Subject: Mobile disinfectant mist sprayer for care homes

We run a hygiene service for care homes and build our own field equipment. We need a sprayer that one technician can wheel to an entrance or day room, brake, plug in and leave working. We'd assemble and maintain ten a year with hand tools. Parts and outside work should stay under 180,000 yen per unit, with one-off costs spread over the first year.

It has to put out a fine mist of chlorine-based disinfectant, at least 15 mL a minute, that carries one metre without wetting the floor. It must mist for five hours on one filling. Staff choose between misting at set intervals and misting when somebody approaches. Filling is from the front, by taking out a container; allow 10 kg for the container and its contents.

The mist must aim anywhere over the front half circle, from 10 degrees below level to 20 above. People often come from elsewhere, so the detection needs its own aim: 140 degrees to either side of the front, and 25 degrees of tilt. Both are set by hand, without tools, and must stay put.

It parks between beds and lockers and travels under a van shelf: at most 420 mm wide, 300 mm deep and 900 mm high, with door shut and wheels turned any way, the mains cord aside. Dry, it may weigh 16 kg.

Supply is 100 V AC from an earthed wall outlet, 130 W at most. We work to IEC 60335-1, including standing on a 10 degree slope, full or empty, door open or shut. The solution attacks metals, mist settles on everything, and containers get spilled. A spill must not reach the electrics.

## Design

**What the brief fixes**

Five hours at 15 mL a minute is 4.5 L. I design for about 18 mL a minute from a 6.5 L container, of which at most 0.4 L stays below the suction valve: 6,100 / 18 = 339 minutes, or 5.6 hours. Full, the unit weighs about 14.6 + 6.5 = 21.1 kg. The hard cases are standing on a 10 degree slope in a narrow body, and liquid above mains wiring.

**Making mist from a trickle**

A pressure nozzle would need a tiny hole. At 5 MPa the liquid leaves at about 100 m/s, and 0.3 mL/s then needs a bore near 0.06 mm, which solution residue would block. I use compressed air to draw up and tear the liquid, so the liquid orifice can be 0.4 mm behind a strainer with 0.15 mm openings.

The air leaves through a ring between a 1.2 mm spout and a 1.5 mm hole. That is 0.64 mm², which passes about 18 L/min at 0.2 MPa. Compressing that flow takes at least 33 W (101 kPa × 0.3 L/s × ln 3). A bought twin-head oil-free compressor gives 75 W at its shaft, 0.5 N m at 1,450 rpm. A relief valve opens at 0.25 MPa if the nozzle crusts.

Tip and air cap are turned from 316 stainless steel, and the body and clamping ring from PVC. The cap centres on the tip's 12 mm pilot and the parts meet face to face. The air ring therefore stays even however hard the ring is tightened.

**Container above, compressor below**

With the container at the bottom, a spill could not fall on the motor. But the 3.4 kg compressor would then sit at least 250 mm higher, raising the empty unit's centre of mass by about 3.4 × 250 / 14.6 = 58 mm. The suction lift would also grow by nearly 200 mm. So the compressor stands on the floor and the container on a shelf 255 mm above the ground.

The shelf has to manage spills. Its back edge turns up 15 mm, its sides are sealed, and its three openings have 5 mm upstands, so liquid leaves over the front edge. If the front flange alone carried half of 100 N over 297 mm, its 15 × 1.2 mm section would see 50 × 297 / 4 / 45 = 82 MPa. DC01 sheet may yield from 140 MPa, so that holds.

**A narrow body that must not fall over**

The cabinet is 300 wide, 200 deep and 500 high. Its floor stands out 15 mm in front and behind, to set the casters further apart. Swung out, the rear brake pedals reach 59 mm behind the cabinet and the front wheels 35 mm ahead: 294 mm in all. A floor 250 deep would stand better but come to 314.

With all casters trailing inward, the contact lines are 158 mm apart. On 10 degrees the centre of mass may then lie no higher than 79 / tan 10° = 448 mm, if it is central. An open door moves it forward: on a floor flush with the cabinet, with the lines 128 mm apart, the unit would stand on an estimated 10.3 degrees, which is too thin a margin. The floor is also 3 mm steel, about 1.5 kg at the lowest level, and the door is only 1.0 mm. The door ends 6 mm above the floor, clear of the casters' screws. The caster plates sit 1 mm inside the floor's edges.

**Sheet, bar and bought units**

Ten units a year cannot repay a moulded housing at this price. Cabinet, top, shelf, door, control panel and sensor box are laser-cut steel, folded, with welding where needed, and powder coated. Bends have an inside radius of one sheet thickness. Pressed-in nuts give threads in thin sheet. Post parts are turned or sawn, and the handle elbows and caps are printed in nylon. Timer, relay, motion sensor and selector are bought, so there is no circuit board to develop. Standard screws are stainless, because the mist would rust plated ones.

The handle is 19 × 1 mm steel pipe with its bar at 851 mm. A 100 N pull puts 50 N on each upright, 331 mm above the upper clip: 16,550 / 242 = 68 MPa.

**Two heads that stay where they are put**

Goosenecks would spring back against the air and liquid tubes. Each head instead has a 14 mm ball in a socket on a 25 mm post, locked by one lever. At 30 degrees the 0.2 kg nozzle head needs at most 0.2 × 9.81 × 0.171 × 0.5 = 0.17 N m. The lock should hold about 2.5 N m with 20 N on the lever, to be tested. A spring steadies the ball while the lever is loose.

The nozzle also pitches on its bracket, from 12 degrees below level to 22 above with the head upright.

The sensor carries a mains lead, and a free ball would let users wind it up. A 3 mm pin in its socket runs in a groove of the ball, which can tilt but not turn. Panning happens above, on the stud, once a knurled platform is eased. An arm keyed to the stud stops it at 161 degrees each way.

The sensor's post stands 20 mm forward of the nozzle's and 141 mm from it. With the posts side by side and 120 mm apart, the sensor head, tilted 25 degrees down, would meet the right handle upright near 140 degrees, and could touch the nozzle's bracket. Over the added 21 mm a jet aimed 10 degrees down falls 4 mm further, so the nozzle's pivot is set 5 mm higher to make up for it.

**Leads, tubes and heat**

The sensor's lead is gripped at the box and under the top, with a slack bow between. The air tube has a coil and the liquid tube a loop inside the cabinet, both left of the container's way out. They feed up through the post as the nozzle is aimed.

Selector and lamps are sealed types on gaskets. The mains pass a 15 mA earth-leakage breaker, a 3 A fuse and a two-pole switch. Slots in floor and back give the compressor 106 cm² of inlet. At an estimated 5 W/K, 120 W means a 24 K rise if the mist never stops.

**Building and servicing it**

The shelf slides into the body from below before floor and top are welded on. After coating come casters, inlet parts and compressor. The compressor's earth lead is long enough to connect while it stands in front of the cabinet. Handle uprights, controls, posts and heads follow, then tubes and wires, container and door. The container lifts 5 mm off its mat and comes out in one straight draw, slanted 9 degrees past the right jamb.

**Check against the brief**

- Ten a year: met; no part needs a mould or die of its own. Whether hand tools reach every joint is to be tried.
- Cost: not costed; quotes and one-off costs have to be added up before release. Folded sheet, bought controls and the absence of moulds serve it.
- Mist rate, one-metre reach and dry floor: to be tested.
- Five hours: to be tested; 5.6 hours if the rate proves to be 18 mL a minute throughout. A fuller container shortens the lift and raises the rate, whose mean may be at most 6,100 / 300 = 20.3.
- Interval and approach modes: met, by timer and sensor.
- Front filling, 10 kg: met; that is 98 N, and the shelf's sum takes 100.
- Mist aim: the range is met, 12 degrees down and 22 up over the front half circle. But aimed over the sensor at 10 degrees down, the jet's axis passes only 17 mm above the level sensor head, or 13 mm if that faces away from the nozzle. A free jet widens by about 12 degrees on each side. At the head's far edge, 171 mm from the tip, its underside is 171 × (tan 22° − tan 10°) = 39 mm below the axis, so it will wet the sensor, whose post must be at least 26 mm shorter.
- Detection aim: met. The head pans 161 degrees each way and tilts 30. At 140 degrees to the right, the line of aim passes the right upright's axis at 107 × sin 40° − 20 × cos 40° = 53 mm, and half the head and half the upright take 32 + 9.5 = 41.5 mm. Facing the nozzle and tilted 25 degrees down, the head reaches 63 × cos 25° + 116 × sin 25° = 106 of the 141 mm between the posts; with the nozzle head upright, its bracket takes 21 mm and its air tube 33.
- Tool-free setting: met. Holding: to be tested.
- Size: met, about 377 wide, 294 deep and 895 high at the worst settings with the heads tilted no more than 30 degrees. The sensor head then reaches 32 mm ahead of the cabinet, less than the front wheels' 35.
- Dry mass: estimated at 14.6 kg. The covers add to that, so to be weighed.
- 100 V, 130 W: by ratings, compressor, sensor and lamps take 120 + 1 + 0.6 = 121.6 W; that timer or relay keeps within the other 8.4 is to be confirmed.
- Slope: estimated at 12.5 degrees with the door at its worst, so to be tested. The 10.3 degrees of a flush floor put the centre of mass at most 64 / tan 10.3° = 352 mm high. The projecting floor adds 15 mm on each side, the sensor's forward post takes 1 mm in front, and tan 10.3° + 14 / 352 = tan 12.5°.
- Brakes: missed on the slope. Facing down 10 degrees, the braked rear wheels bear (79 × cos 10° − 352 × sin 10°) / 158 = 11% of the weight and cannot hold the 17% that pulls. The front casters need brakes too, within the 300 mm of depth.
- Solution and spills: the liquid path has no brass or aluminium; spill drainage is to be tested. The liquid path's 316 steel can pit in chlorine and needs a soak test. The posts' bare aluminium needs a coat, and main switch and fuse holder must become sealed types.
- IEC 60335-1: missed on access to live parts. The door has no interlock, and anyone refilling can touch basic insulation. The plug must be drawn first. Covers that open only with a tool must close off the wiring in both bays, and leave the cooling air its way. How they let the tubes and the door's earth strap pass has to be worked out. Heating, leakage current and moisture are untested.

Other hazards stay open. If the front wheels are blocked, 207 × 79 / 851 = 19 N on the bar starts the full unit over, and 13 N the empty one, so a label on the back says to lift the unit over sills, not push it. Larger front wheels have to be worked out. The cabinet wants a second hand while a full container is drawn out. The door has no stay, and leaning on it fully open, with about 19 N, bends its rim at the hinges: it needs a stay, and a stiffer rim there.

The covers and the other changes named here are not yet in the model that follows. They hold up its release: without the covers it can give a shock, and without front brakes it can roll off down a slope.

design.py (build123d, millimetres) builds the pieces and their assembly, and ends with product, the parts list, where each made piece names the folder of its shop programs. Its other words: bodies: what moves as one, the first standing still; joins: how the copies of a body hold; joints: a tree, each at 0 in the pose drawn; after: joints that move first; holds_by: the pair that keeps a setting, or hand, or load; stops: copies that meet at the end of a range; loops: pins that close a linkage; rolls: how it runs on the floor; cables: drawn only; order: each copy with the way it comes from, and how far; show: about six seconds of the product at work; along: threaded on before the wire is fixed; carries: the load of its use; yearly: how many are made in a year; spec: the ratings, loads, sizes and flows of such a product; turn: leaves its place by turning; drives: what moves each axis; tools: tool points with their payload. Part 1 of 4:

FILE: design.py
"""Mobile disinfectant mist sprayer: a sheet-steel cabinet on casters with a compressor, a two-fluid nozzle and a motion sensor."""
from math import acos, copysign, cos, degrees, radians, sin, sqrt, tan

from build123d import *


# ---------------------------------------------------------------- sizes
# Sheet: the inside radius of every bend is one thickness
SHEET, PLATE = 1.2, 2.0
FLOOR_T, DOOR_SHEET = 3.0, 1.0  # a heavy floor and a light door keep the unit upright while the door is open
FOLD = 2 * SHEET  # outside radius of a bend
SEAM = 0.2  # gap between flanges that are welded
CLEARANCE = {3: 3.4, 4: 4.5, 5: 5.5, 6: 6.6}
CLINCH = {3: (4.2, 6.3, 1.5), 4: (5.4, 7.9, 2.0), 5: (6.4, 8.7, 2.0)}  # self-clinching nuts: hole, body, height
PITCH = {3: 0.5, 4: 0.7, 5: 0.8, 6: 1.0}
WASHER_T, SEMS_T, TAG_T = 0.5, 1, 0.8  # nylon and toothed washers; captive washers; ring terminals and the flanges of weld studs
STUD_FLANGE = 4.5  # across the flange of an M3 weld stud, ISO 13918

# Cabinet; heights count from the ground
WIDTH, DEPTH, HEIGHT, UNDERSIDE = 300, 200, 500, 65
SIDE, TOP, FLOOR = WIDTH / 2, UNDERSIDE + HEIGHT, UNDERSIDE + FLOOR_T
MIDDLE_Y, MIDDLE_Z = DEPTH / 2, UNDERSIDE + HEIGHT / 2
LEDGE = 15  # the floor stands out before and behind the cabinet, to set the casters further apart
BACK = DEPTH - SHEET  # inner face of the back wall
JAMB, LINTEL = 15, 18
# The compressor's bay draws air through 106 cm2 of slots in floor and back, and gives it off through 80 cm2 behind the heads and 53 cm2 in the upper bay.
# With the walls that sheds 5 W/K: 12 K of rise when the mist runs half the time, 24 K when it never stops
VENT, VENT_PITCH, VENT_COUNT = (60, 5), 8, 9
VENT_X, VENT_Z, FLOOR_VENT_Y = (-105, -35, 35), (112, 200, 470), 130
VENT_FIELDS = [(x, z) for z, columns in zip(VENT_Z, (VENT_X[:2], VENT_X, VENT_X[1:])) for x in columns]
GLAND_AT, FUSE_AT, SWITCH_AT = (125, 108), (90, 108), (90, 170)  # on the back wall
GLAND_D, GLAND_L, FUSE_D, FUSE_FLAT, SWITCH_HOLE = 12, 22, 12, 5, (22, 30)  # FUSE_FLAT: from the axis to the flat that keeps the holder from turning
TAB, SWITCH_DEPTH, FUSE_DEPTH, PLUG_BOOT = (6.3, 0.8, 8), 20, 32, 64
SWITCH_TABS, FUSE_TABS = [(x, y) for x in (-5, 5) for y in (-7, 7)], [(0, -3), (0, 3)]
EARTH_AT = [(45, 108), (-45, 535)]  # earth studs on the back wall
STRAP_WALL_AT, STRAP_DOOR_AT, STRAP_LOOP = (40, 205), (120, 225), (124, 12, 130)  # the earth strap of the door, whose loop is still slack with the door wide open
WIRE_D, LUG_AXIS, STRAP_CLIP = 2.2, 2.3, 28  # LUG_AXIS: the wire above its lug's underside; STRAP_CLIP: from stud to clip

# Shelf: sealed toward three walls and raised round its three holes, so that a spill leaves over its front edge, away from motor, switch and fuse
SHELF_Z, SHELF_LIP, SHELF_PLAY, SHELF_FRONT = 255, 15, 0.4, 2
SHELF_W, SHELF_D = WIDTH - 2 * (SHEET + SHELF_PLAY), BACK - SHELF_FRONT
SHELF_Y = SHELF_FRONT + SHELF_D / 2
SHELF_UPSTAND, SHELF_SETBACK, BEAD_H = 15, 10, 3  # the side flanges start behind the hinges' nuts
SHELF_SCREW_Y, SHELF_SCREW_DROP, LIP_HOLE_PITCH = (50, 150), 9, 140
SHELF_OPENING, SHELF_OPENING_AT, OPENING_R = (50, 80), (-75, 95), 2  # over the left head, whose warm air rises through it
OPENING_REACH = 8  # under the container's heel; what runs down the container drips off 18 from its side, outside the rim
RIM_H, RIM_W = 5, 5  # the upstand round the opening; a puddle on the shelf stands 3.5 deep at most
TUBE_HOLE, WIRE_HOLE, GROMMET_HOLE, GROMMET_BORE = (-128, 48), (-124, 100), 14, 10

# Door, pane, hinges and catch
DOOR_T, DOOR_GAP = 15, 0.5
DOOR_RETURN, DOOR_NOTCH = 8, 60  # the returns are narrow and one stops short of the corner, to clear the punch
DOOR_FACE = -DOOR_GAP - DOOR_T
DOOR_FOOT = 9  # from the floor's underside to the door, which clears the casters' screws
DOOR_H, DOOR_Z = HEIGHT - DOOR_FOOT, MIDDLE_Z + DOOR_FOOT / 2
WINDOW, WINDOW_Z = (160, 130), 350
PANE, PANE_T, PANE_STUDS = (186, 156), 3, (174, 144)
PANE_HOLE_D, PANE_WASHER_D = 6, 8  # the holes clear the studs' weld flanges, with room for heat
HINGE_Z, HINGE_L, LEAF_W, LEAF_T, KNUCKLE_D, HINGE_PIN_D = (UNDERSIDE + 100, TOP - 100), 38, 15, 2, 4, 2
HINGE_AT = (SIDE + LEAF_T, -DOOR_GAP / 2)
RIM_SCREW_Y, HINGE_SCREW_PITCH = -DOOR_GAP - DOOR_T / 2, 24
HINGE_SCREW_Y = 2 * HINGE_AT[1] - RIM_SCREW_Y
CATCH_SCREW_Y, CATCH_SCREW_PITCH, CATCH_PIVOT, CATCH_W = 18, 18, (-3.5, 36), 10
CATCH_LUG_Y, CATCH_LUG_H, CATCH_TRAVEL = -7, 4.2, 38
FILM = 0.2
LABELS = {"title": (200, 78), "text": (262, 145), "side": (98, 115), "legend": (16, 30), "lift": (120, 50)}
TITLE_Z, TEXT_Z, SIDE_LABEL_AT, LEGEND_AT, LIFT_LABEL_Z = 456, 208, (66, 133), (-138, 38), 360

# Casters
CASTER_X, CASTER_INSET, CASTER_HOLES, CASTER_PLATE = 120, 21, (46, 28), (58, 40)  # the plates lie across, at the very edge of the floor
CASTER_Y = (CASTER_INSET - LEDGE, DEPTH + LEDGE - CASTER_INSET)
WHEEL_D, WHEEL_W, TRAIL, AXLE_D = 50, 20, 15, 6
RACE_Z, RACE_R, CROWN_Z, CROWN_D, KINGPIN_D = 59, 14, 54.5, 37, 8
BRAKE_PIVOT, BRAKE_STOP, BRAKE_TRAVEL = (-TRAIL - 24, 47), (-TRAIL - 30, 39), 15

# Handle
PIPE_D, PIPE_WALL, HANDLE_X, BAR_Z = 19, 1, 100, 851
CLIP_BORE, PIPE_CHAMFER = PIPE_D + 0.3, 0.5  # room for the coats of clip and pipe
HANDLE_Y, HANDLE_HOLE = BACK - PLATE - CLIP_BORE / 2, PIPE_D + 1
ELBOW_D, ELBOW_H, SLEEVE_D, SLEEVE_L, ELBOW_SCREW, ELBOW_SLIT, ELBOW_BORE = 25, 25, 24, 48, 16.5, 1.2, PIPE_D + 0.2
ELBOW_FLAT, ELBOW_FLAT_L, ELBOW_RIB = 12, 45, 8  # the flat faces along sleeve and barrel
BAR_SETBACK, ELBOW_SEAT = 23, 8  # the bar's end from the upright's axis; screw and nut from the slit
BAR_L, UPRIGHT_L = 2 * (HANDLE_X - BAR_SETBACK), BAR_Z + ELBOW_H / 2 - SHELF_Z
CAP_D, CAP_H = 21, 3  # the cap overlaps the elbow, which then cannot pull off when the unit is lifted
CLIP_Z, CLIP_EAR, CLIP_W, CLIP_SCREW, CLIP_GAP = (290, 520), 27, 25, 19, 0.8

# Posts; heights count from the top plate
POST_X, SENSOR_POST = 60, (80, 80)  # the sensor's post stands forward, so that its head clears upright and nozzle bracket
POST_HOLE, POST_GROMMET = 23.5, (16, 20)
FLANGE_D, FLANGE_T, FLANGE_H, FLANGE_PCD, FLANGE_ANGLES = 90, 2.5, 25, 76, (90, 210, 330)
DOME, NECK_D = [(29.5, FLANGE_T), (24, 12), (14, 16.5)], 28
TUBE_D, TUBE_WALL, TUBE_Z, BOND = 25, 1.5, 5, 0.1  # BOND: room for retaining compound
TUBE_WINDOW, TUBE_WINDOW_Z, EDGING = (30, 15), 55, 0.7  # cable entry at the back, shut by rubber
WINDOW_TURNS, HOSE_WAY, HOSE_PITCH = (55, 0), (0, 1, 0.9), 6.4
COLLAR_D, COLLAR_Z, COLLAR_H, SPIGOT_L, COLLAR_TURNS = 29, 103, 25, 10, (15, -38)
SPIGOT_D = TUBE_D - 2 * TUBE_WALL - 2 * BOND
COLLAR_DEPTH, SOCKET_THREAD, COLLAR_THREAD_L, LOCK_SCREW_Z = 14, 20, 9, 13.5  # M20 x 1
WELL_D, WELL_DEPTH = 14.5, 22
# The lever's cone wedges the seat up against the ball: 20 N on the lever lock the head with about 2.5 N m, against 0.17 from head and tubes
CLAMP_D, CLAMP_Z, CLAMP_REACH, CLAMP_POINT, WEDGE = 5, 7, 3.75, 0.5, 30  # CLAMP_REACH: from the post's axis to the point
CLAMP_L, LEVER_NECK, LEVER, LEVER_TURNS = 14, (8, 4), (10, 38, 7), (0, -20)
BALL_D, BALL_Z, STUD_D, STUD_L, STUD_THREAD_Z, BALL_FLAT, BALL_SWING = 14, 138, 6, 32, 12, 6.5, 30
SOCKET_D, SOCKET_LIP, SOCKET_ROUND, SOCKET_BORE = 22, 4.2, 3.5, 14.2
SOCKET_SHOULDER = COLLAR_Z + COLLAR_H - BALL_Z  # the socket's heights count from the ball's centre
SOCKET_NOSE_D, SOCKET_SHANK, SOCKET_THREAD_L, RELIEF = 18, 13.5, 8, 2
NOTCH_W, NOTCH_Z, NOTCH_R, SOCKET_TURNS = 6.6, -4.5, 3, (40, 220)
SOCKET_SEAT_ANGLE = 30
MOUTH_R = SOCKET_LIP * tan(radians(BALL_SWING)) + STUD_D / 2 / cos(radians(BALL_SWING))
SEAT_D, SEAT_DROP, SEAT_HOLE, SEAT_HOLE_L = 14, 4, 6.6, 13.5  # SEAT_DROP: its rim under the ball's centre
SEAT_Z = COLLAR_Z + CLAMP_Z + CLAMP_POINT
SEAT_H, SEAT_CUP_D, SEAT_RISE = BALL_Z - SEAT_DROP - SEAT_Z, 2 * (BALL_D / sqrt(2) - SEAT_DROP), (SEAT_D / 2 - CLAMP_REACH) * tan(radians(WEDGE))
SPRING_D, SPRING_WIRE, SPRING_COILS, SPRING_FREE = 6, 1, 9, 23  # 40 N steady the head while the lever is loose
SPRING_Z = COLLAR_Z + COLLAR_H - WELL_DEPTH
SPRING_L = SEAT_Z + SEAT_HOLE_L - SPRING_Z
PLATFORM_D, PLATFORM_RIM, PLATFORM_H, PLATFORM_HUB, PAD_D, PAD_TOP = 36, 6, 10, 14, 32, 24

# Nozzle head; the nozzle's own z is the way it sprays, counted from abreast of its pivot
HEAD_PAN, HEAD_TILT, NOZZLE_PITCH, PIVOT_Y = 10, 7, 7, 6  # PIVOT_Y: the pivot lies above the nozzle's axis
PITCH_RANGE = (-19, 15)
BRACKET_HALF, BRACKET_D, PIVOT_H, EAR = 14, 30, 147, 9
BODY_W, BODY_REAR, BODY_FRONT, NOSE_END, NOSE_THREAD = 24, -23, 16, 25, 22  # M22 x 1
NOSE_UP = radians(NOZZLE_PITCH + PITCH_RANGE[1])
WEB_TOP = round(PIVOT_H + BODY_REAR * sin(NOSE_UP) - (PIVOT_Y + BODY_W / 2) * cos(NOSE_UP), 1)  # the body's heel lands on it, with elbow and air tube still clear
RECESS_D, RECESS_Z, GALLERY_D, GALLERY_Z, LEAD_IN = 16.5, 18, 13.5, 16, 0.5
PORT, FITTING_THREAD, LIQUID_D, LIQUID_Z = 5, 6, 3, 9
INSERT = (6.4, 6)  # the hole and the length of an M5 insert, whose knurl of 7.1 sinks into the plastic
AIR_X, AIR_D, AIR_Z, PIVOT_DEPTH = -5.5, 2, 3, 8
GASKET_T, GASKET_SET, PORT_GASKET_D = 1, 0.8, 10
# The ring clamps cap on tip and tip on body, face to face. The cap is centred on the tip's pilot, and both O-rings seal radially,
# so that the spout stands 0.3 proud in an even ring of air however tight the ring is
SHANK_BORE, TIP_REAR, TIP_FLANGE_D, SEAT_FACE, PILOT_BORE, PILOT_END = 6, 11, 16, 20, 12, 27
SHANK_D, PILOT_D = SHANK_BORE - 0.1, PILOT_BORE - 0.04
CORD, GLAND_DEPTH, GLAND_W, TIP_RING, CAP_RING = 1.5, 1.2, 2, (3.5, 13.2), (14, 22.2)  # O-rings, squeezed by 20%: bore and place
TIP_CONE_D, TIP_D, TIP_NECK_Z, TIP_END, AIR_HOLE_D, AIR_HOLE_R = 6, 1.2, 34, 35.3, 1.5, 4
TIP_BORE, TIP_BORE_Z, ORIFICE = 2, 31.6, 0.4  # about 18 mL/min at a lift of 610
AIRCAP_D, AIRCAP_SHOULDER, AIRCAP_FACE, HORN_H, HORN_W, HORN_GAP = 13, 29, 35, 2.5, 4, 6
AIRCAP_FLANGE_D, AIRCAP_ROOM_Z, AIRCAP_THROAT, AIRCAP_THROAT_Z, AIR_ORIFICE = RECESS_D - 0.1, PILOT_END + 0.5, 10, 31.6, 1.5  # the ring of air passes 18 L/min at 0.2 MPa
RING_D, RING_BARREL_D, RING_REAR, RING_FRONT, RING_THREAD_L, RING_BORE = 28, 27, 18, 34, 9, AIRCAP_D + 0.2
RING_CONE = [(RING_BARREL_D / 2, 28), (11.5, 31), (8, RING_FRONT)]
LUG_R, LUG_W, LUG_L, LUG_ROOT = 16.5, 5, 6, 2.5
HOSE_D, FITTING_L, FITTING_COLLAR, FITTING_BEND = 6, 17, 3, 10

# Sensor head; sizes count from the stud, on the platform
BOX_W, BOX_D, BOX_H, BOX_FRONT, BOX_LAMP_Z = 60, 70, 36, -20, 19
BOX_SCREW_Y, BOX_SCREW_Z, BOX_LIP, BOX_PLAY = (-7, 37), 7, 12, 0.25
LEAD_HOLE, STEM_Y, STEM_BORE, STEM_BUSH, STEM_WINDOW = (9, 35), 14, 8, 11, (10, 27)
BOX_EARTH_AT, COVER_EARTH_AT, BOX_BEAD = (-17, 30), (-18, 6), 4
FOOT, FOOT_Y, FOOT_T, FOOT_SCREW = (52, 54), 20, 2.5, (21, 24)
SENSOR_W, SENSOR_REAR, SENSOR_SEAM, SENSOR_FRONT, SENSOR_Z, SENSOR_WALL, SENSOR_BLEND = 58, 6, -27, -63, (6, 55), 1.6, 2.5
LENS_R, LENS_Y, LENS_Z, LENS_HALF = 27, -33, (16, 47), 23
# The head cannot wind up its lead. A pin in the socket runs in a groove of the ball, which tilts and leans but does not turn; the head pans on the stud,
# locked by the knurled platform, until a stud in its base meets the arm on the flats. 2 N m by hand put 170 N on that stud and 320 N on the pin
BALL_PIN, BALL_GROOVE, BALL_GROOVE_FLOOR, BALL_PLAY = (3, 6), 4.2, 3.4, 4  # BALL_PLAY: degrees that the pin leaves the ball
PIN_HOLE, PAN_HOLE, SENSOR_STUD_L, STUD_FLATS, FLATS_Z = BALL_PIN[0] - 0.02, STUD_D + 0.3, 37, 4.5, PAD_TOP + SHEET
ARM_T, ARM_HUB, ARM_TIP, ARM_L = 3, 6, 2, 14.5  # ARM_HUB, ARM_TIP: radii
PAN = round(180 - degrees(acos((ARM_HUB - ARM_TIP) / ARM_L) - acos((ARM_HUB + STUD_FLANGE / 2) / ARM_L)), 1)
LEAD_D, CORE_D = 6, 1.9  # mains cord H03VV-F 4G0.5
LEAD_SQUEEZE, LEAD_BOW, SHEATH_END = 0.6, 66, 13  # the gland's grip on the sheath; the slack behind the post; the sheath's end above the base
LEAD_Y, LEAD_DROP, LEAD_TURN, LEAD_GUIDE, CORD_CLAMP_X, CORD_CLAMP_ARM = 152, 6, 63, 38, -30, 11  # the lead under the top plate
HOSE_DROP, HOSE_GUIDE, HOSE_REACH, LINTEL_CLIP = 20, 60, 95, (-100, 554.5)  # the tubes under the top plate
AIR_RISER, COIL_R, COIL_PITCH = (-127, 22), 30, 8  # the air tube's slack, in front of the control panel

# Controls: each is a sealed type and is drawn onto a gasket, since the mist settles on the top and the mains terminals lie under it
SELECTOR_AT, SELECTOR_D, BEZEL_D, BEZEL_H, SELECTOR_THROW = (-125, MIDDLE_Y), 30, 35, 8, 45
SELECTOR_HOLE, SELECTOR_KEY, BEZEL_FOOT_D = 30.5, (33, 4.8), 37  # cut-out D30 of IEC 60947-5-1, with its key recess
SELECTOR_FLANGE_D = 42  # its gasket reaches 3 past the key recess
LAMP_X, LAMP_OFFSET, LAMP_D, LAMP_L, LAMP_HEAD_D = -115, 30, 8, 20, 11
PANEL_W, PANEL_LIP, PANEL_Y, PANEL_Z = 50, 30, 115, (272, 500)
PANEL_X = -SIDE + SHEET + PANEL_W / 2
PANEL_SCREW_Y, PANEL_SCREW_Z, PANEL_EARTH_Z = MIDDLE_Y, (380, 480), 488
RAIL_Z, RAIL_L, RAIL_SCREW_PITCH, RAIL_H, RAIL_W = (356, 460), 44, 36, 7.5, 35  # top-hat rail EN 60715
BASE_W, BASE_L, BASE_H, BASE_STEP = 29, 72, 27, 18  # plug-in sockets
TERMINAL_Z, TERMINAL_PITCH, TERMINAL_H, TERMINAL_L = 290, 7, 14, 18

# Compressor; its own origin is the middle of the motor
MOTOR_Z, CASE_D, CASE_WALL, CASE_X, GUARD_X = 121, 90, 3.5, (16, 97), 117
STATOR_D, STATOR_BORE, AIR_GAP, SHAFT_D = 88, 50, 0.3, 12
CYLINDER_X, CYLINDER_D, DECK_Z, LEAD_OUT_X = 63, 58, 58, 52
BOSS_X, BOSS_Z, BOSS_FACE, BOSS_DEPTH = (42, 72), 8, 46, 7.5  # tapped M4; on the left half they face the back and take the earth lug
BORE, THROW, ROD_L, VALVE_Z, VALVE_T = 40, 4, 74, 83, 4
MAIN_BEARING, MAIN_BEARING_X, ROD_BEARING = (12, 17.1, 28, 8), 38, (25, 28.8, 37, 7)  # 6001 and 6805
HEAD_W, HEAD_H, HEAD_FIN, HEAD_BOLTS, CHAMBER_Y, PORT_D = 64, 20, 6, 50, 14, 8
HEAD_Z = VALVE_Z + VALVE_T + GASKET_SET
MOUNT_AT, MOUNT_D, MOUNT_H, FOOT_H = (85, 55), 16, 15, 4
CAPACITOR, CAPACITOR_AT, CAPACITOR_TURN, CAPACITOR_TAB = (36, 18, 28), (0, 32), 25, 25
SPLICE, SPLICE_AT = (22, 14, 9), (66, 27)

# Container: handle and lance stand 34 under the lintel. Lifted off its mat, it comes out in one straight draw that slants past the right jamb
TANK, TANK_X, TANK_Y, TANK_CORNER, TANK_WALL = (230, 152, 224), 28, 103, 68, 1.2
TANK_SHOULDER, TANK_HEEL, TANK_LABEL, TANK_LABEL_Z = 30, 18, (136, 116), 95
TANK_NECK_X, TANK_NECK_D, TANK_NECK_H, TANK_THREAD_L, TANK_LID_T, DIP_ELBOW = -60, 50, 14, 12, 2, 5
GRIP_X, GRIP_OPENING, GRIP_BAR, GRIP_W = 20, (80, 19), 7, 18
MAT, MAT_R, MAT_T = (140, 110), 20, 8
TANK_Z, TANK_LIFT, TANK_SLANT = SHELF_Z + MAT_T, 5, 9
STRAINER, VALVE_D, VALVE_L, VALVE_BALL = (16, 14), 12, 18, 6
DIP_FOOT = TANK_WALL + 2 - TANK[2] - TANK_NECK_H - TANK_LID_T  # the strainer's underside, from the cap

UP = (Align.CENTER, Align.CENTER, Align.MIN)
DOWN = (Align.CENTER, Align.CENTER, Align.MAX)
CUT = Mode.SUBTRACT


def pair(centre, pitch):
    return centre - pitch / 2, centre + pitch / 2


def polar(r, angle):
    return r * cos(radians(angle)), r * sin(radians(angle))


CASTERS = [(x, y) for y in CASTER_Y for x in (-CASTER_X, CASTER_X)]
CASTER_SCREWS = [(u, v) for x, y in CASTERS for u in pair(x, CASTER_HOLES[0]) for v in pair(y, CASTER_HOLES[1])]
MOUNTS = [(x, y) for x in pair(0, 2 * MOUNT_AT[0]) for y in pair(MIDDLE_Y, 2 * MOUNT_AT[1])]
CAPACITOR_SCREW = tuple(c + d for c, d in zip(CAPACITOR_AT, polar(CAPACITOR_TAB, CAPACITOR_TURN)))
POSTS = [(-POST_X, MIDDLE_Y), SENSOR_POST]
FLANGE_HOLES = [polar(FLANGE_PCD / 2, a) for a in FLANGE_ANGLES]
FLANGE_SCREWS = [(x + u, y + v) for x, y in POSTS for u, v in FLANGE_HOLES]
LAMPS = [(LAMP_X, y) for y in pair(MIDDLE_Y, 2 * LAMP_OFFSET)]
HINGE_SCREW_Z = [z for h in HINGE_Z for z in pair(h, HINGE_SCREW_PITCH)]
CATCH_SCREW_Z = pair(MIDDLE_Z, CATCH_SCREW_PITCH)
CLIPS = [(x, z) for x in (-HANDLE_X, HANDLE_X) for z in CLIP_Z]
CLIP_SCREWS = [(x - copysign(CLIP_SCREW, x), z) for x, z in CLIPS]
PANE_HOLES = [(x, z) for x in pair(0, PANE_STUDS[0]) for z in pair(WINDOW_Z, PANE_STUDS[1])]
PANEL_HOLES = [(x, z) for z in (*RAIL_Z, TERMINAL_Z) for x in pair(0, RAIL_SCREW_PITCH)]
FOOT_SCREWS = [(x, FOOT_SCREW[1]) for x in pair(0, 2 * FOOT_SCREW[0])]
AIR_HOLES = [polar(AIR_HOLE_R, a) for a in (0, 120, 240)]


# ---------------------------------------------------------------- sketches
def folded(*points, t=SHEET):
    """The section of a folded sheet; the points run anticlockwise along its outer face."""
    with BuildSketch() as section:
        with BuildLine():
            FilletPolyline(*points, radius=2 * t)
            offset(amount=t, side=Side.LEFT)
        make_face()
    return section.sketch


def turned(*points):
    """The half section of a round piece, from (radius, height)."""
    with BuildSketch(Plane.XZ) as section:
        with BuildLine():
            Polyline(*points, close=True)
        make_face()
    return section.sketch


def circles(plane, d, centres):
    with BuildSketch(plane) as holes:
        with Locations(*centres):
            Circle(d / 2)
    return holes.sketch


# ---------------------------------------------------------------- cabinet
def make_cabinet_body():
    """Sides, back and jambs in one sheet. Its heights count from the ground."""
    right, left, back = Plane.YZ.offset(SIDE), Plane.YZ.offset(-SIDE + SHEET), Plane.XZ.offset(-DEPTH)
    shelf_screws = [(y, SHELF_Z - SHELF_SCREW_DROP) for y in SHELF_SCREW_Y]
    with BuildPart() as body:
        section = folded((SIDE - JAMB, 0), (SIDE, 0), (SIDE, DEPTH), (-SIDE, DEPTH), (-SIDE, 0), (JAMB - SIDE, 0))
        extrude(Plane.XY.offset(FLOOR) * section, amount=TOP - SHEET - FLOOR, dir=(0, 0, 1))
        extrude(circles(right, CLINCH[3][0], [(HINGE_SCREW_Y, z) for z in HINGE_SCREW_Z]), amount=-SHEET, mode=CUT)
        extrude(circles(right, CLEARANCE[3], shelf_screws), amount=-SHEET, mode=CUT)
        extrude(circles(left, CLINCH[3][0], [(CATCH_SCREW_Y, z) for z in CATCH_SCREW_Z]), amount=-SHEET, mode=CUT)
        extrude(circles(left, CLEARANCE[3], shelf_screws + [(PANEL_SCREW_Y, z) for z in PANEL_SCREW_Z]), amount=-SHEET, mode=CUT)
        with BuildSketch(back):
            with Locations(*CLIP_SCREWS):
                Circle(CLEARANCE[4] / 2)
            with Locations(GLAND_AT):
                Circle(GLAND_D / 2 + 0.15)
            with Locations(FUSE_AT):
                Circle(FUSE_D / 2 + 0.15)
                with Locations((FUSE_FLAT + 0.15, 0)):
                    Rectangle(FUSE_D / 2, FUSE_D, align=(Align.MIN, Align.CENTER), mode=CUT)
            with Locations(SWITCH_AT):
                Rectangle(*SWITCH_HOLE)
            with Locations(*VENT_FIELDS), GridLocations(0, VENT_PITCH, 1, VENT_COUNT):
                SlotOverall(*VENT)
        extrude(amount=SHEET, mode=CUT)
    return body.part


def make_top_plate():
    """The top with its lintel; the origin lies on the middle of its upper front edge."""
    lintel_half = SIDE - JAMB - SEAM
    with BuildPart() as top:
        with BuildSketch():
            with Locations((0, MIDDLE_Y)):
                RectangleRounded(WIDTH, DEPTH, FOLD)
            Rectangle(2 * (lintel_half + SHEET), 2 * FOLD, mode=CUT)  # with a relief at each end of the bend
            with Locations(*POSTS):
                Circle(POST_GROMMET[1] / 2, mode=CUT)
            with Locations(*FLANGE_SCREWS):
                Circle(CLINCH[4][0] / 2, mode=CUT)
            with Locations((-HANDLE_X, HANDLE_Y), (HANDLE_X, HANDLE_Y)):
                Circle(HANDLE_HOLE / 2, mode=CUT)
            with Locations(SELECTOR_AT):
                Circle(SELECTOR_HOLE / 2, mode=CUT)
                Rectangle(SELECTOR_KEY[0] - SELECTOR_HOLE / 2, SELECTOR_KEY[1], align=(Align.MIN, Align.CENTER), mode=CUT)
            with Locations(*LAMPS):
                Circle(LAMP_D / 2 + 0.1, mode=CUT)
        extrude(amount=-SHEET)
        extrude(Plane.YZ * folded((2 * FOLD, 0), (0, 0), (0, -LINTEL)), amount=lintel_half, both=True)
    return top.part


def make_floor_plate():
    with BuildPart() as floor:
        with BuildSketch():
            with Locations((0, MIDDLE_Y)):
                RectangleRounded(WIDTH, DEPTH + 2 * LEDGE, FOLD)
            with Locations(*CASTER_SCREWS):
                Circle(CLINCH[5][0] / 2, mode=CUT)
            with Locations(*MOUNTS):
                Circle(CLEARANCE[5] / 2, mode=CUT)
            with Locations(CAPACITOR_SCREW):
                Circle(CLEARANCE[4] / 2, mode=CUT)
            with Locations(*[(x, FLOOR_VENT_Y) for x in VENT_X[1:]]), GridLocations(0, VENT_PITCH, 1, VENT_COUNT):  # air inlet and drain
                SlotOverall(*VENT, mode=CUT)
        extrude(amount=FLOOR_T)
    return floor.part


def shelf_opening(margin=0):
    """The opening, or a line round it; its right side follows the container's heel."""
    reach = OPENING_REACH + margin
    with BuildSketch() as opening:
        Rectangle(*(size + 2 * margin for size in SHELF_OPENING))
        with Locations(Vector(TANK_X, TANK_Y) - Vector(SHELF_OPENING_AT)):
            RectangleRounded(TANK[0] - 2 * reach, TANK[1] - 2 * reach, TANK_CORNER - reach, mode=CUT)
        rows = opening.vertices().group_by(Axis.Y)
        fillet(rows[0] + rows[-1], OPENING_R + margin)
    return opening.sketch


def make_shelf():
    """Front and side flanges down, the back one up against the wall; the origin is the middle of its upper face."""
    x, y = SHELF_W / 2, SHELF_D / 2
    with BuildPart() as shelf:
        sides = folded((x, -SHELF_LIP), (x, 0), (-x, 0), (-x, -SHELF_LIP))
        extrude(Plane.XZ.offset(y - SHELF_SETBACK) * sides, amount=SHELF_D - SHELF_SETBACK - FOLD, dir=(0, 1, 0))
        extrude(Plane.YZ * folded((0, 0), (-y, 0), (-y, -SHELF_LIP)), amount=x - FOLD, both=True)
        extrude(Plane.YZ * folded((0, -SHEET), (y, -SHEET), (y, SHELF_UPSTAND)), amount=x - FOLD, both=True)
        with BuildSketch():
            with Locations((SHELF_OPENING_AT[0], SHELF_OPENING_AT[1] - SHELF_Y)):
                add(shelf_opening())
            with Locations(*[(u, v - SHELF_Y) for u, v in (TUBE_HOLE, WIRE_HOLE)]):
                Circle(GROMMET_HOLE / 2)
        extrude(amount=-SHEET, mode=CUT)
        extrude(circles(Plane.YZ, CLINCH[3][0], [(v - SHELF_Y, -SHELF_SCREW_DROP) for v in SHELF_SCREW_Y]), amount=x, both=True, mode=CUT)
        extrude(circles(Plane.XZ.offset(y), 3, [(u, -SHELF_SCREW_DROP) for u in pair(0, LIP_HOLE_PITCH)]), amount=-SHEET, mode=CUT)
    return shelf.part


def make_shelf_seal():
    """A bead of sealant between a side wall (x = 0) and the shelf's bend."""
    reach = SHELF_PLAY + FOLD
    with BuildPart() as bead:
        with BuildSketch(Plane.XZ):
            Polygon((0, -FOLD), (reach, -FOLD), (reach, 1), (0, BEAD_H), align=None)
            with Locations((reach, -FOLD)):
                Circle(FOLD, mode=CUT)
        extrude(amount=SHELF_D / 2, both=True)
        with BuildSketch():
            RectangleRounded(2 * reach, SHELF_D, SHEET, align=(Align.MIN, Align.CENTER))
        extrude(amount=BEAD_H, both=True, mode=Mode.INTERSECT)
    return bead.part


def make_shelf_rim():
    """The upstand of the shelf's opening, welded tight all round."""
    with BuildPart() as rim:
        with BuildSketch():
            add(shelf_opening(RIM_W))
            add(shelf_opening(), mode=CUT)
        extrude(amount=RIM_H)
    return rim.part


def make_container_mat():
    """Bears the container's floor above the rim, and keeps it from sliding."""
    with BuildPart() as mat:
        with BuildSketch():
            RectangleRounded(*MAT, MAT_R)
        extrude(amount=MAT_T)
    return mat.part


def make_door():
    """A pan, with returns along its top and its free edge; the origin is the middle of its outer face."""
    x, z, t, sheet, fold = SIDE, DOOR_H / 2, DOOR_T, DOOR_SHEET, 2 * DOOR_SHEET
    with BuildPart() as door:
        extrude(folded((DOOR_RETURN - x, t), (-x, t), (-x, 0), (x, 0), (x, t), t=sheet), amount=z - fold, both=True)
        with Locations((-x, t, z)):
            Box(2 * DOOR_RETURN + SEAM, 2 * fold, 2 * DOOR_NOTCH, mode=CUT)
        extrude(Plane.YZ * folded((t, z - DOOR_RETURN), (t, z), (0, z), (0, -z), (t, -z), t=sheet), amount=x - fold, both=True)
        with BuildSketch(Plane.XZ.offset(-fold)):  # the rims run on to the corners, whose welded and ground seams are drawn open
            with GridLocations(2 * x - sheet, 0, 2, 1):
                Rectangle(sheet, 2 * z - 2 * SEAM)
            with GridLocations(0, 2 * z - sheet, 1, 2):
                Rectangle(2 * (x - sheet - SEAM), sheet)
        extrude(amount=2 * fold - t)
        with BuildSketch(Plane.XZ):
            with Locations((0, WINDOW_Z - DOOR_Z)):
                RectangleRounded(*WINDOW, 1)
        extrude(amount=-sheet, mode=CUT)
        for side, heights in ((1, HINGE_SCREW_Z), (-1, CATCH_SCREW_Z)):
            extrude(circles(Plane.YZ.offset(side * x), CLINCH[3][0], [(t / 2, h - DOOR_Z) for h in heights]), amount=-side * sheet, mode=CUT)
    return door.part


def make_pane():
    with BuildPart() as pane:
        with BuildSketch():
            RectangleRounded(*PANE, 3)
            with GridLocations(*PANE_STUDS, 2, 2):
                Circle(PANE_HOLE_D / 2, mode=CUT)
        extrude(amount=PANE_T)
    return pane.part


def make_label(kind):
    with BuildPart() as label:
        with BuildSketch():
            RectangleRounded(*LABELS[kind], 1)
        extrude(amount=FILM)
    return label.part


def make_control_panel():
    """A channel whose right flange keeps drips off the terminals. Its heights count from the ground."""
    x = PANEL_W / 2
    with BuildPart() as panel:
        section = folded((x, SHEET - PANEL_LIP), (x, SHEET), (-x, SHEET), (-x, SHEET - PANEL_LIP))
        extrude(Plane.XY.offset(PANEL_Z[0]) * section, amount=PANEL_Z[1] - PANEL_Z[0], dir=(0, 0, 1))
        extrude(circles(Plane.XZ, CLINCH[3][0], PANEL_HOLES), amount=-SHEET, mode=CUT)
        extrude(circles(Plane.YZ.offset(-x), CLINCH[3][0], [(PANEL_SCREW_Y - PANEL_Y, z) for z in PANEL_SCREW_Z]), amount=SHEET, mode=CUT)
    return panel.part


def make_selector_gasket():
    """Lies under the top, round the selector's barrel and key; the bezel ring draws it tight."""
    with BuildPart() as gasket:
        with BuildSketch():
            Circle(SELECTOR_FLANGE_D / 2)
            Circle(SELECTOR_D / 2, mode=CUT)
            Rectangle(SELECTOR_KEY[0] - SELECTOR_HOLE / 2, SELECTOR_KEY[1], align=(Align.MIN, Align.CENTER), mode=CUT)
        extrude(amount=GASKET_T)
    return gasket.part


# ---------------------------------------------------------------- handle
def make_pipe(length):
    with BuildPart() as pipe:
        with BuildSketch():
            Circle(PIPE_D / 2)
            Circle(PIPE_D / 2 - PIPE_WALL, mode=CUT)
        extrude(amount=length)
    return pipe.part


def make_upright():
    with BuildPart() as upright:
        add(make_pipe(UPRIGHT_L))
        chamfer(upright.edges().filter_by(GeomType.CIRCLE).group_by(SortBy.RADIUS)[-1], PIPE_CHAMFER)
    return upright.part


def make_pipe_seal():
    """Sealant round an upright, put in from below; the origin lies on the top's upper face."""
    r, hole = PIPE_D / 2, HANDLE_HOLE / 2
    with BuildPart() as seal:
        revolve(turned((r, 0), (hole, 0), (hole, -SHEET), (hole + 1.5, -SHEET), (r, -SHEET - BEAD_H)))
    return seal.part


def make_handle_bar():
    return make_pipe(BAR_L)


def make_elbow():
    """Slit along its sleeve, so that one screw draws it tight on both upright (z) and bar (x)."""
    with BuildPart() as elbow:
        Cylinder(ELBOW_D / 2, ELBOW_H)
        fillet(elbow.edges().filter_by(GeomType.CIRCLE), 1)
        with BuildSketch(Plane.YZ):
            Circle(SLEEVE_D / 2)
            RectangleRounded(7, ELBOW_H - 0.4, 1)  # lips along the slit
        extrude(amount=SLEEVE_L)
        chamfer(elbow.faces().sort_by(Axis.X)[-1].edges(), 0.5)
        with BuildSketch(Plane.YZ):
            RectangleRounded(ELBOW_D - 0.4, ELBOW_FLAT, 0.8)
        extrude(amount=ELBOW_FLAT_L)
        with BuildSketch():
            RectangleRounded(ELBOW_RIB, ELBOW_D + 0.6, 0.8)
        extrude(amount=ELBOW_H / 2 - 1.5, both=True)
        Hole(ELBOW_BORE / 2)
        extrude(circles(Plane.YZ.offset(BAR_SETBACK), ELBOW_BORE, [(0, 0)]), amount=SLEEVE_L, mode=CUT)
        with Locations(Plane.YZ.offset(SLEEVE_L)):
            Cone(ELBOW_BORE / 2, ELBOW_BORE / 2 + 0.6, 0.6, align=DOWN, mode=CUT)  # lead-in
        Box(2 * SLEEVE_L, ELBOW_SLIT, 2 * ELBOW_H, align=(Align.MIN, Align.CENTER, Align.CENTER), mode=CUT)
        extrude(circles(Plane.XZ, CLEARANCE[4], [(ELBOW_SCREW, 0)]), amount=ELBOW_D, both=True, mode=CUT)
        extrude(circles(Plane.XZ.offset(ELBOW_SEAT), 8.6, [(ELBOW_SCREW, 0)]), amount=ELBOW_D, mode=CUT)
        with BuildSketch(Plane.XZ.offset(-ELBOW_SEAT)):
            with Locations((ELBOW_SCREW, 0)):
                RegularPolygon(3.7, 6, major_radius=False)
        extrude(amount=-ELBOW_D, mode=CUT)
    return elbow.part


def make_pipe_cap():
    plug = PIPE_D / 2 - PIPE_WALL - 2 * BOND
    with BuildPart() as cap:
        revolve(turned((0, CAP_H), (CAP_D / 2, CAP_H), (CAP_D / 2, 0), (plug, 0), (plug, -9), (plug - 0.8, -10), (plug - 2, -10), (plug - 2, 0), (0, 0)))
        fillet(cap.edges().sort_by(Axis.Z)[-1], 1.5)
    return cap.part


def make_pipe_clip():
    """Wraps the pipe about z. Its front ear stops short of the one on the wall, so that the screw squeezes."""
    r, ear = CLIP_BORE / 2, CLIP_BORE / 2 - CLIP_GAP
    with BuildPart() as clip:
        with BuildSketch():
            Circle(r + PLATE)
            Circle(r, mode=CUT)
            Rectangle(PIPE_D, PIPE_D, align=Align.MIN, mode=CUT)
            with Locations((0, r)):
                Rectangle(CLIP_EAR, PLATE, align=Align.MIN)
            add(folded((CLIP_EAR, ear), (r, ear), (r, 0), t=PLATE))
        extrude(amount=CLIP_W / 2, both=True)
        with BuildSketch(Plane.XZ.offset(-r)):
            with Locations((CLIP_SCREW, 0)):
                Circle(CLEARANCE[4] / 2)
        extrude(amount=-PLATE, mode=CUT)
        extrude(circles(Plane.XZ.offset(-ear), CLINCH[4][0], [(CLIP_SCREW, 0)]), amount=PLATE, mode=CUT)
    return clip.part


# ---------------------------------------------------------------- posts and ball heads
def make_post_flange():
    r, neck, seat = FLANGE_D / 2, NECK_D / 2, TUBE_D / 2 + BOND
    with BuildPart() as flange:
        with BuildSketch(Plane.XZ):
            with BuildLine():
                Polyline(DOME[2], (neck, FLANGE_H - 0.4), (neck - 0.4, FLANGE_H), (seat + 0.4, FLANGE_H), (seat, FLANGE_H - 0.4), (seat, TUBE_Z), (POST_HOLE / 2, TUBE_Z),
                         (POST_HOLE / 2, 0), (r, 0), (r, FLANGE_T - 1), (r - 1, FLANGE_T), DOME[0])
                ThreePointArc(*DOME)
            make_face()
        revolve()
        extrude(circles(Plane.XY, CLEARANCE[4], FLANGE_HOLES), amount=FLANGE_T, mode=CUT)
    return flange.part


def make_post_tube():
    with BuildPart() as tube:
        with BuildSketch():
            Circle(TUBE_D / 2)
            Circle(TUBE_D / 2 - TUBE_WALL, mode=CUT)
        extrude(amount=COLLAR_Z - TUBE_Z)
        with BuildSketch(Plane.XZ):
            with Locations((0, TUBE_WINDOW_Z - TUBE_Z)):
                SlotOverall(*TUBE_WINDOW, rotation=90)
        extrude(amount=-TUBE_D, mode=CUT)
    return tube.part


def make_post_collar():
    r, spigot, thread, ledge, floor = COLLAR_D / 2, SPIGOT_D / 2, SOCKET_THREAD / 2, COLLAR_H - COLLAR_DEPTH, COLLAR_H - WELL_DEPTH
    with BuildPart() as collar:
        revolve(turned((0, -SPIGOT_L), (spigot - 0.8, -SPIGOT_L), (spigot, 0.8 - SPIGOT_L), (spigot, 0), (r - 1, 0), (r, 1), (r, COLLAR_H - 1), (r - 1, COLLAR_H),
                       (thread, COLLAR_H), (thread, COLLAR_H - COLLAR_THREAD_L), (thread - 0.5, COLLAR_H - COLLAR_THREAD_L), (thread - 0.5, ledge),
                       (WELL_D / 2, ledge), (WELL_D / 2, floor), (0, floor)))
        extrude(circles(Plane.XZ, 4, [(0, LOCK_SCREW_Z)]), amount=r, mode=CUT)  # M4
        extrude(circles(Plane.XZ, CLAMP_D, [(0, CLAMP_Z)]), amount=-r, mode=CUT)  # M5
    return collar.part


def make_clamp_lever():
    """The origin lies on the screw's point; the handle hangs toward +y."""
    r, neck, hub = CLAMP_D / 2, LEVER_NECK[0] / 2, CLAMP_L + LEVER_NECK[1]
    with BuildPart() as lever:
        with Locations((0, -LEVER[0] / 2, hub)):
            Box(*LEVER, align=(Align.CENTER, Align.MIN, Align.MIN))
        fillet(lever.edges(), 1.2)
        revolve(turned((0, 0), (CLAMP_POINT, 0), (r, (r - CLAMP_POINT) / tan(radians(WEDGE))), (r, CLAMP_L), (neck, CLAMP_L), (neck, hub + 2), (0, hub + 2)))
    return lever.part


def socket_seat():
    """The two ends of the cone that bears on the ball, from the bore to the mouth."""
    a = radians(SOCKET_SEAT_ANGLE)
    return [(r, (BALL_D / 2 - r * cos(a)) / sin(a)) for r in (SOCKET_BORE / 2, MOUTH_R)]


def make_ball_socket():
    r, thread, nose, z = SOCKET_D / 2, SOCKET_THREAD / 2, SOCKET_NOSE_D / 2, SOCKET_SHOULDER
    with BuildPart() as socket:
        revolve(turned((SOCKET_BORE / 2, z - SOCKET_SHANK), (nose - 0.5, z - SOCKET_SHANK), (nose, z - SOCKET_SHANK + 0.5), (nose, z - SOCKET_THREAD_L - 1),
                       (thread, z - SOCKET_THREAD_L), (thread, z - RELIEF), (nose, z - RELIEF), (nose, z), (r, z), (r, SOCKET_LIP), (MOUTH_R, SOCKET_LIP), *socket_seat()[::-1]))
        fillet(socket.edges().group_by(Axis.Z)[-1].sort_by(SortBy.RADIUS)[-1], SOCKET_ROUND)
        with BuildSketch(Plane.XZ):  # the notch through which the stud folds down
            with Locations((0, NOTCH_Z)):
                RectangleRounded(NOTCH_W, SOCKET_D, NOTCH_R, align=(Align.CENTER, Align.MIN))
        extrude(amount=SOCKET_D, mode=CUT)
    return socket.part


def make_sensor_socket():
    """A ball socket with a reamed hole for the pin."""
    with BuildPart() as socket:
        add(make_ball_socket())
        extrude(circles(Plane.YZ, PIN_HOLE, [(0, 0)]), amount=-SOCKET_D, mode=CUT)
    return socket.part


def make_ball_stud(length=STUD_L):
    with BuildPart() as stud:
        revolve(turned((0, 0), (STUD_D / 2, 0), (STUD_D / 2, length - 0.7), (STUD_D / 2 - 0.7, length), (0, length)))
        Sphere(BALL_D / 2)
        split(bisect_by=Plane.XY.offset(-BALL_FLAT))
    return stud.part


def make_sensor_stud():
    """A ball stud with a groove for the socket's pin, and two flats for the stop arm."""
    with BuildPart() as stud:
        add(make_ball_stud(SENSOR_STUD_L))
        with Locations((-BALL_GROOVE_FLOOR, 0, 0)):
            Box(BALL_D, BALL_GROOVE, BALL_D, align=(Align.MAX, Align.CENTER, Align.CENTER), mode=CUT)
        with Locations((0, 0, FLATS_Z)), GridLocations(STUD_FLATS + STUD_D, 0, 2, 1):
            Box(STUD_D, STUD_D, SENSOR_STUD_L, align=UP, mode=CUT)
    return stud.part


def make_stop_arm():
    """Keyed on the stud's flats, so that panning the head cannot turn the lock nut above it."""
    lean = degrees(acos((ARM_HUB - ARM_TIP) / ARM_L))
    root, tip = polar(ARM_HUB, lean), Vector(ARM_L, 0) + polar(ARM_TIP, lean)
    with BuildPart() as arm:
        with BuildSketch():
            with BuildLine():
                ThreePointArc(root, (-ARM_HUB, 0), (root[0], -root[1]))
                Line((root[0], -root[1]), (tip.X, -tip.Y))
                ThreePointArc((tip.X, -tip.Y), (ARM_L + ARM_TIP, 0), tip)
                Line(tip, root)
            make_face()
        extrude(amount=ARM_T)
        with BuildSketch():
            Circle(STUD_D / 2 + 0.1)
            Rectangle(STUD_FLATS + 0.2, 2 * STUD_D, mode=Mode.INTERSECT)
        extrude(amount=ARM_T, mode=CUT)
    return arm.part


def make_ball_seat():
    """A plunger: cup for the ball above, cone for the clamp screw and hole for the spring below."""
    r, cup, hole = SEAT_D / 2, SEAT_CUP_D / 2, SEAT_HOLE / 2
    with BuildPart() as seat:
        revolve(turned((0, SEAT_HOLE_L), (hole, SEAT_HOLE_L), (hole, 0), (CLAMP_REACH, 0), (r, SEAT_RISE), (r, SEAT_H - 0.4), (r - 0.4, SEAT_H), (cup, SEAT_H), (0, SEAT_H - cup)))
    return seat.part


def make_ball_spring():
    with BuildPart() as spring:
        Cylinder(SPRING_D / 2, SPRING_L, align=UP)
        Hole(SPRING_D / 2 - SPRING_WIRE)
    return spring.part


def make_platform():
    """A knurled lock nut; the origin lies on its upper face."""
    r = PLATFORM_D / 2
    with BuildPart() as platform:
        revolve(turned((STUD_D / 2, 0), (r - 0.5, 0), (r, -0.5), (r, -PLATFORM_RIM), (PLATFORM_HUB / 2, -PLATFORM_H), (STUD_D / 2, -PLATFORM_H)))
    return platform.part


# ---------------------------------------------------------------- nozzle
def make_nozzle_bracket():
    """Cheek and foot; the origin lies under the foot, on the stud."""
    x, top = BRACKET_HALF, PIVOT_H + EAR
    with BuildPart() as bracket:
        extrude(Plane.XZ * folded((PLATE - x, 0), (x, 0), (x, top), t=PLATE), amount=BRACKET_D / 2, both=True)
        fillet(bracket.edges().filter_by(Axis.X).group_by(Axis.Z)[-1], 6)
        extrude(circles(Plane.YZ.offset(x), 4.2, [(0, PIVOT_H)]), amount=-PLATE, mode=CUT)
        extrude(circles(Plane.XY, CLEARANCE[6], [(0, 0)]), amount=PLATE, mode=CUT)
    return bracket.part


def make_bracket_web():
    """Welded to cheek and foot along the bracket's back; one corner clears the bend."""
    x, height = BRACKET_HALF - PLATE, WEB_TOP - PLATE
    with BuildPart() as web:
        with BuildSketch():
            Polygon((-x, 0), (x - PLATE, 0), (x, PLATE), (x, height), (-x, height), align=None)
        extrude(amount=PLATE)
    return web.part


def drilled(d, depth, thread=0, thread_depth=0):
    """The half section of a blind hole that goes down from the origin, with its thread."""
    mouth = [(thread / 2, 0), (thread / 2, -thread_depth), (d / 2, -thread_depth)] if thread else [(d / 2, 0)]
    return turned((0, 0), *mouth, (d / 2, -depth), (0, -depth - 0.3 * d))


# Holes of the nozzle body: mouth, outward direction, drill, depth, thread, thread depth
NOZZLE_HOLES = {
    "tip": ((0, 0, GALLERY_Z), (0, 0, 1), SHANK_BORE, GALLERY_Z - LIQUID_Z + 1, 0, 0),
    "liquid insert": ((0, -BODY_W / 2, LIQUID_Z), (0, -1, 0), INSERT[0], INSERT[1] + 1, 0, 0),
    "liquid way": ((0, -BODY_W / 2, LIQUID_Z), (0, -1, 0), LIQUID_D, BODY_W / 2 - 1, 0, 0),
    "air insert": ((AIR_X, 0, BODY_REAR), (0, 0, -1), INSERT[0], INSERT[1] + 1, 0, 0),
    "air inlet": ((AIR_X, 0, BODY_REAR), (0, 0, -1), 2 * AIR_D, AIR_Z - BODY_REAR, 0, 0),
    "air way": ((AIR_X, 0, GALLERY_Z), (0, 0, 1), AIR_D, GALLERY_Z - AIR_Z, 0, 0),
    "pivot": ((BODY_W / 2, PIVOT_Y, 0), (1, 0, 0), 4 - PITCH[4], PIVOT_DEPTH + 3, 4, PIVOT_DEPTH + 1.5),
}

def make_nozzle_body():
    thread, recess, shank = NOSE_THREAD / 2, RECESS_D / 2, SHANK_BORE / 2
    with BuildPart() as body:
        with BuildSketch(Plane.XY.offset(BODY_REAR)):
            RectangleRounded(BODY_W, BODY_W, 3)
        extrude(amount=BODY_FRONT - BODY_REAR)
        revolve(turned((0, BODY_FRONT), (thread - 0.8, BODY_FRONT), (thread - 0.8, BODY_FRONT + RELIEF), (thread, BODY_FRONT + RELIEF), (thread, NOSE_END - 0.7),
                       (thread - 0.7, NOSE_END), (0, NOSE_END)))
        revolve(turned((0, NOSE_END), (recess + LEAD_IN, NOSE_END), (recess, NOSE_END - LEAD_IN), (recess, RECESS_Z), (GALLERY_D / 2, RECESS_Z), (GALLERY_D / 2, GALLERY_Z),
                       (shank + LEAD_IN, GALLERY_Z), (0, GALLERY_Z - shank - LEAD_IN)), mode=CUT)
        for mouth, out, *hole in NOZZLE_HOLES.values():
            revolve(Plane(mouth, z_dir=out) * drilled(*hole), Axis(mouth, out), mode=CUT)
    return body.part


def gland(bore, z):
    """The half section of the groove for an O-ring that seals in this bore."""
    root, (low, high) = bore / 2 - GLAND_DEPTH, pair(z, GLAND_W)
    return turned((root, low), (bore / 2, low), (bore / 2, high), (root, high))


def make_liquid_tip():
    """Shank, flange, pilot, cone and spout; the air passes through three holes round the cone."""
    shank, flange, pilot = SHANK_D / 2, TIP_FLANGE_D / 2, PILOT_D / 2
    with BuildPart() as tip:
        revolve(turned((0, TIP_REAR), (shank - 0.3, TIP_REAR), (shank, TIP_REAR + 0.3), (shank, RECESS_Z), (flange, RECESS_Z), (flange, SEAT_FACE), (pilot, SEAT_FACE),
                       (pilot, PILOT_END - LEAD_IN), (pilot - LEAD_IN, PILOT_END), (TIP_CONE_D / 2, PILOT_END), (TIP_D / 2, TIP_NECK_Z), (TIP_D / 2, TIP_END), (0, TIP_END)))
        revolve(gland(SHANK_BORE, TIP_RING[1]), mode=CUT)
        extrude(circles(Plane.XY.offset(RECESS_Z), AIR_HOLE_D, AIR_HOLES), amount=PILOT_END - RECESS_Z, mode=CUT)
        revolve(Plane((0, 0, TIP_REAR), z_dir=(0, 0, -1)) * drilled(TIP_BORE, TIP_BORE_Z - TIP_REAR), mode=CUT)
        Hole(ORIFICE / 2, 2 * TIP_END)
    return tip.part


def make_air_cap():
    r, flange, pilot, top = AIRCAP_D / 2, AIRCAP_FLANGE_D / 2, PILOT_BORE / 2, AIRCAP_FACE + HORN_H
    with BuildPart() as cap:
        revolve(turned((pilot, SEAT_FACE + 0.3), (pilot + 0.3, SEAT_FACE), (flange - 0.3, SEAT_FACE), (flange, SEAT_FACE + 0.3), (flange, AIRCAP_SHOULDER), (r, AIRCAP_SHOULDER),
                       (r, AIRCAP_FACE), (r - 1.5, top), (0, top), (0, AIRCAP_ROOM_Z), (pilot, AIRCAP_ROOM_Z)))
        revolve(gland(RECESS_D, CAP_RING[1]), mode=CUT)
        with BuildSketch(Plane.XY.offset(AIRCAP_FACE)):  # two horns stay standing and guard the tip
            Circle(AIRCAP_D)
            Rectangle(HORN_W, 2 * AIRCAP_D, mode=CUT)
            Rectangle(HORN_W, HORN_GAP)
        extrude(amount=HORN_H, mode=CUT)
        revolve(Plane((0, 0, AIRCAP_ROOM_Z), z_dir=(0, 0, -1)) * drilled(AIRCAP_THROAT, AIRCAP_THROAT_Z - AIRCAP_ROOM_Z), mode=CUT)
        Hole(AIR_ORIFICE / 2, 2 * top)
    return cap.part


def ring_outline():
    """The nozzle ring from behind, with its two finger lugs."""
    r, half = RING_D / 2, LUG_W / 2
    root = Vector(half + LUG_ROOT, sqrt((r + LUG_ROOT) ** 2 - (half + LUG_ROOT) ** 2))  # centre of the lug's fillet
    tip, flank, foot = Vector(half, sqrt(LUG_R ** 2 - half ** 2)), Vector(half, root.Y), root * (r / (r + LUG_ROOT))
    with BuildSketch() as outline:
        with BuildLine():
            RadiusArc((0, LUG_R), tip, LUG_R)
            Line(tip, flank)
            RadiusArc(flank, foot, -LUG_ROOT)
            RadiusArc(foot, (r, 0), r)
            mirror(about=Plane.YZ)
            mirror(about=Plane.XZ)
        make_face()
    return outline.sketch


def make_nozzle_ring():
    r, thread, bore = RING_BARREL_D / 2, NOSE_THREAD / 2, RING_BORE / 2
    with BuildPart() as ring:
        extrude(Plane.XY.offset(RING_REAR) * ring_outline(), amount=LUG_L, dir=(0, 0, 1))
        revolve(turned((0, RING_REAR + LUG_L), (r, RING_REAR + LUG_L), *RING_CONE, (0, RING_FRONT)))
        revolve(turned((0, RING_REAR), (thread, RING_REAR), (thread, RING_REAR + RING_THREAD_L), (thread - 0.5, RING_REAR + RING_THREAD_L), (thread - 0.5, AIRCAP_SHOULDER),
                       (bore, AIRCAP_SHOULDER), (bore, RING_FRONT), (0, RING_FRONT)), mode=CUT)
    return ring.part


def make_ring(bore, outside, height):
    with BuildPart() as ring:
        Cylinder(outside / 2, height, align=UP)
        Hole(bore / 2)
    return ring.part


def make_o_ring(bore):
    with BuildPart() as ring:
        Torus((bore + CORD) / 2, CORD / 2)
    return ring.part


def make_port_gasket():
    return make_ring(PORT, PORT_GASKET_D, GASKET_T)


# ---------------------------------------------------------------- sensor box
def make_sensor_box():
    """A cover with four sides; the origin lies on the stud, in the plane of its lower edge."""
    x, front, rear = BOX_W / 2, BOX_FRONT, BOX_FRONT + BOX_D
    with BuildPart() as box:
        extrude(Plane.XZ.offset(FOLD - rear) * folded((x, 0), (x, BOX_H), (-x, BOX_H), (-x, 0)), amount=BOX_D - 2 * FOLD, dir=(0, -1, 0))
        extrude(Plane.YZ * folded((rear, 0), (rear, BOX_H), (front, BOX_H), (front, 0)), amount=x - FOLD, both=True)
        with BuildSketch():  # the sides run on to close the corners
            with Locations((0, front + BOX_D / 2)):
                with GridLocations(0, BOX_D - SHEET, 1, 2):
                    Rectangle(BOX_W - 2 * SEAM, SHEET)
                with GridLocations(BOX_W - SHEET, 0, 2, 1):
                    Rectangle(SHEET, BOX_D - 2 * (SHEET + SEAM))
        extrude(amount=BOX_H - FOLD)
        extrude(circles(Plane.XY.offset(BOX_H), CLINCH[3][0], FOOT_SCREWS), amount=-SHEET, mode=CUT)
        extrude(circles(Plane.XY.offset(BOX_H), STEM_BUSH + 0.4, [(0, STEM_Y)]), amount=-SHEET, mode=CUT)
        extrude(circles(Plane.XZ.offset(-front), LAMP_D + 0.2, [(0, BOX_LAMP_Z)]), amount=-SHEET, mode=CUT)
        extrude(circles(Plane.YZ, CLEARANCE[3], [(y, BOX_SCREW_Z) for y in BOX_SCREW_Y]), amount=x, both=True, mode=CUT)
    return box.part


def make_sensor_base():
    x, length = BOX_W / 2 - SHEET - BOX_PLAY, BOX_D - 2 * (SHEET + SEAM)
    with BuildPart() as base:
        extrude(Plane.XZ.offset(-BOX_FRONT - BOX_D / 2) * folded((-x, BOX_LIP), (-x, 0), (x, 0), (x, BOX_LIP)), amount=length / 2, both=True)
        extrude(circles(Plane.XY, PAN_HOLE, [(0, 0)]), amount=SHEET, mode=CUT)
        extrude(circles(Plane.XY, GLAND_D + 0.3, [LEAD_HOLE]), amount=SHEET, mode=CUT)
        extrude(circles(Plane.YZ, CLINCH[3][0], [(y, BOX_SCREW_Z) for y in BOX_SCREW_Y]), amount=x, both=True, mode=CUT)
    return base.part


def make_box_seal():
    """Sealant behind a corner seam of the cover and its bend relief; the origin is the inner corner under the top."""
    with BuildPart() as seal:
        Box(BOX_BEAD, BOX_BEAD, BOX_H - SHEET - BOX_LIP - 0.5, align=(Align.MIN, Align.MIN, Align.MAX))
        rim = seal.edges().group_by(Axis.Z)[-1]
        fillet([rim.sort_by(Axis.X)[0], rim.sort_by(Axis.Y)[0]], SHEET)
    return seal.part


def make_foot_gasket():
    """Keeps the mist out of the sensor's box."""
    with BuildPart() as gasket:
        with BuildSketch():
            with Locations((0, FOOT_Y)):
                RectangleRounded(FOOT[0] - 1, FOOT[1] - 1, 4.5)
            with Locations(*FOOT_SCREWS):
                Circle(CLEARANCE[3] / 2, mode=CUT)
            with Locations((0, STEM_Y)):
                Circle(STEM_BUSH / 2, mode=CUT)
        extrude(amount=GASKET_T)
    return gasket.part


# ---------------------------------------------------------------- bought: motion sensor, on the top of its box
def sensor_plan(inset):
    with BuildSketch() as plan:
        with Locations((0, SENSOR_REAR - inset)):
            RectangleRounded(SENSOR_W - 2 * inset, SENSOR_REAR - LENS_Y + 12 - 2 * inset, 4 - inset, align=(Align.CENTER, Align.MAX))
        with Locations((0, LENS_Y)):
            Circle(LENS_R - inset)
    return plan.sketch


def make_sensor_shell(front):
    low, high = SENSOR_Z
    with BuildPart() as shell:
        extrude(Plane.XY.offset(low) * sensor_plan(0), amount=high - low)
        for z, height in ((low, 6), (high - 4, 4)):  # brow and chin
            with BuildSketch(Plane.XY.offset(z)):
                with Locations((0, SENSOR_FRONT + 32)):
                    Circle(32)
                Rectangle(SENSOR_W, -2 * SENSOR_FRONT, mode=Mode.INTERSECT)
            extrude(amount=height)
        levels = shell.edges().group_by(Axis.Z)
        fillet(levels[0] + levels[-1], SENSOR_BLEND)
        extrude(Plane.XY.offset(low + SENSOR_WALL) * sensor_plan(SENSOR_WALL), amount=high - low - 2 * SENSOR_WALL, mode=CUT)
        with Locations((0, SENSOR_FRONT, LENS_Z[0])):
            Box(2 * LENS_HALF, 2 * (LENS_Y - 12 - SENSOR_FRONT), LENS_Z[1] - LENS_Z[0], align=UP, mode=CUT)
        extrude(circles(Plane.XZ.offset(-SENSOR_REAR), 9, [(x, 33) for x in pair(0, 44)]), amount=-8)  # knobs for range and hold time
        with Locations((0, SENSOR_REAR, STEM_WINDOW[0])):
            Box(STEM_BORE, 4 * SENSOR_WALL, STEM_WINDOW[1] - STEM_WINDOW[0], align=UP, mode=CUT)
        split(bisect_by=Plane.XZ.offset(-SENSOR_SEAM), keep=Keep.TOP if front else Keep.BOTTOM)
    return shell.part
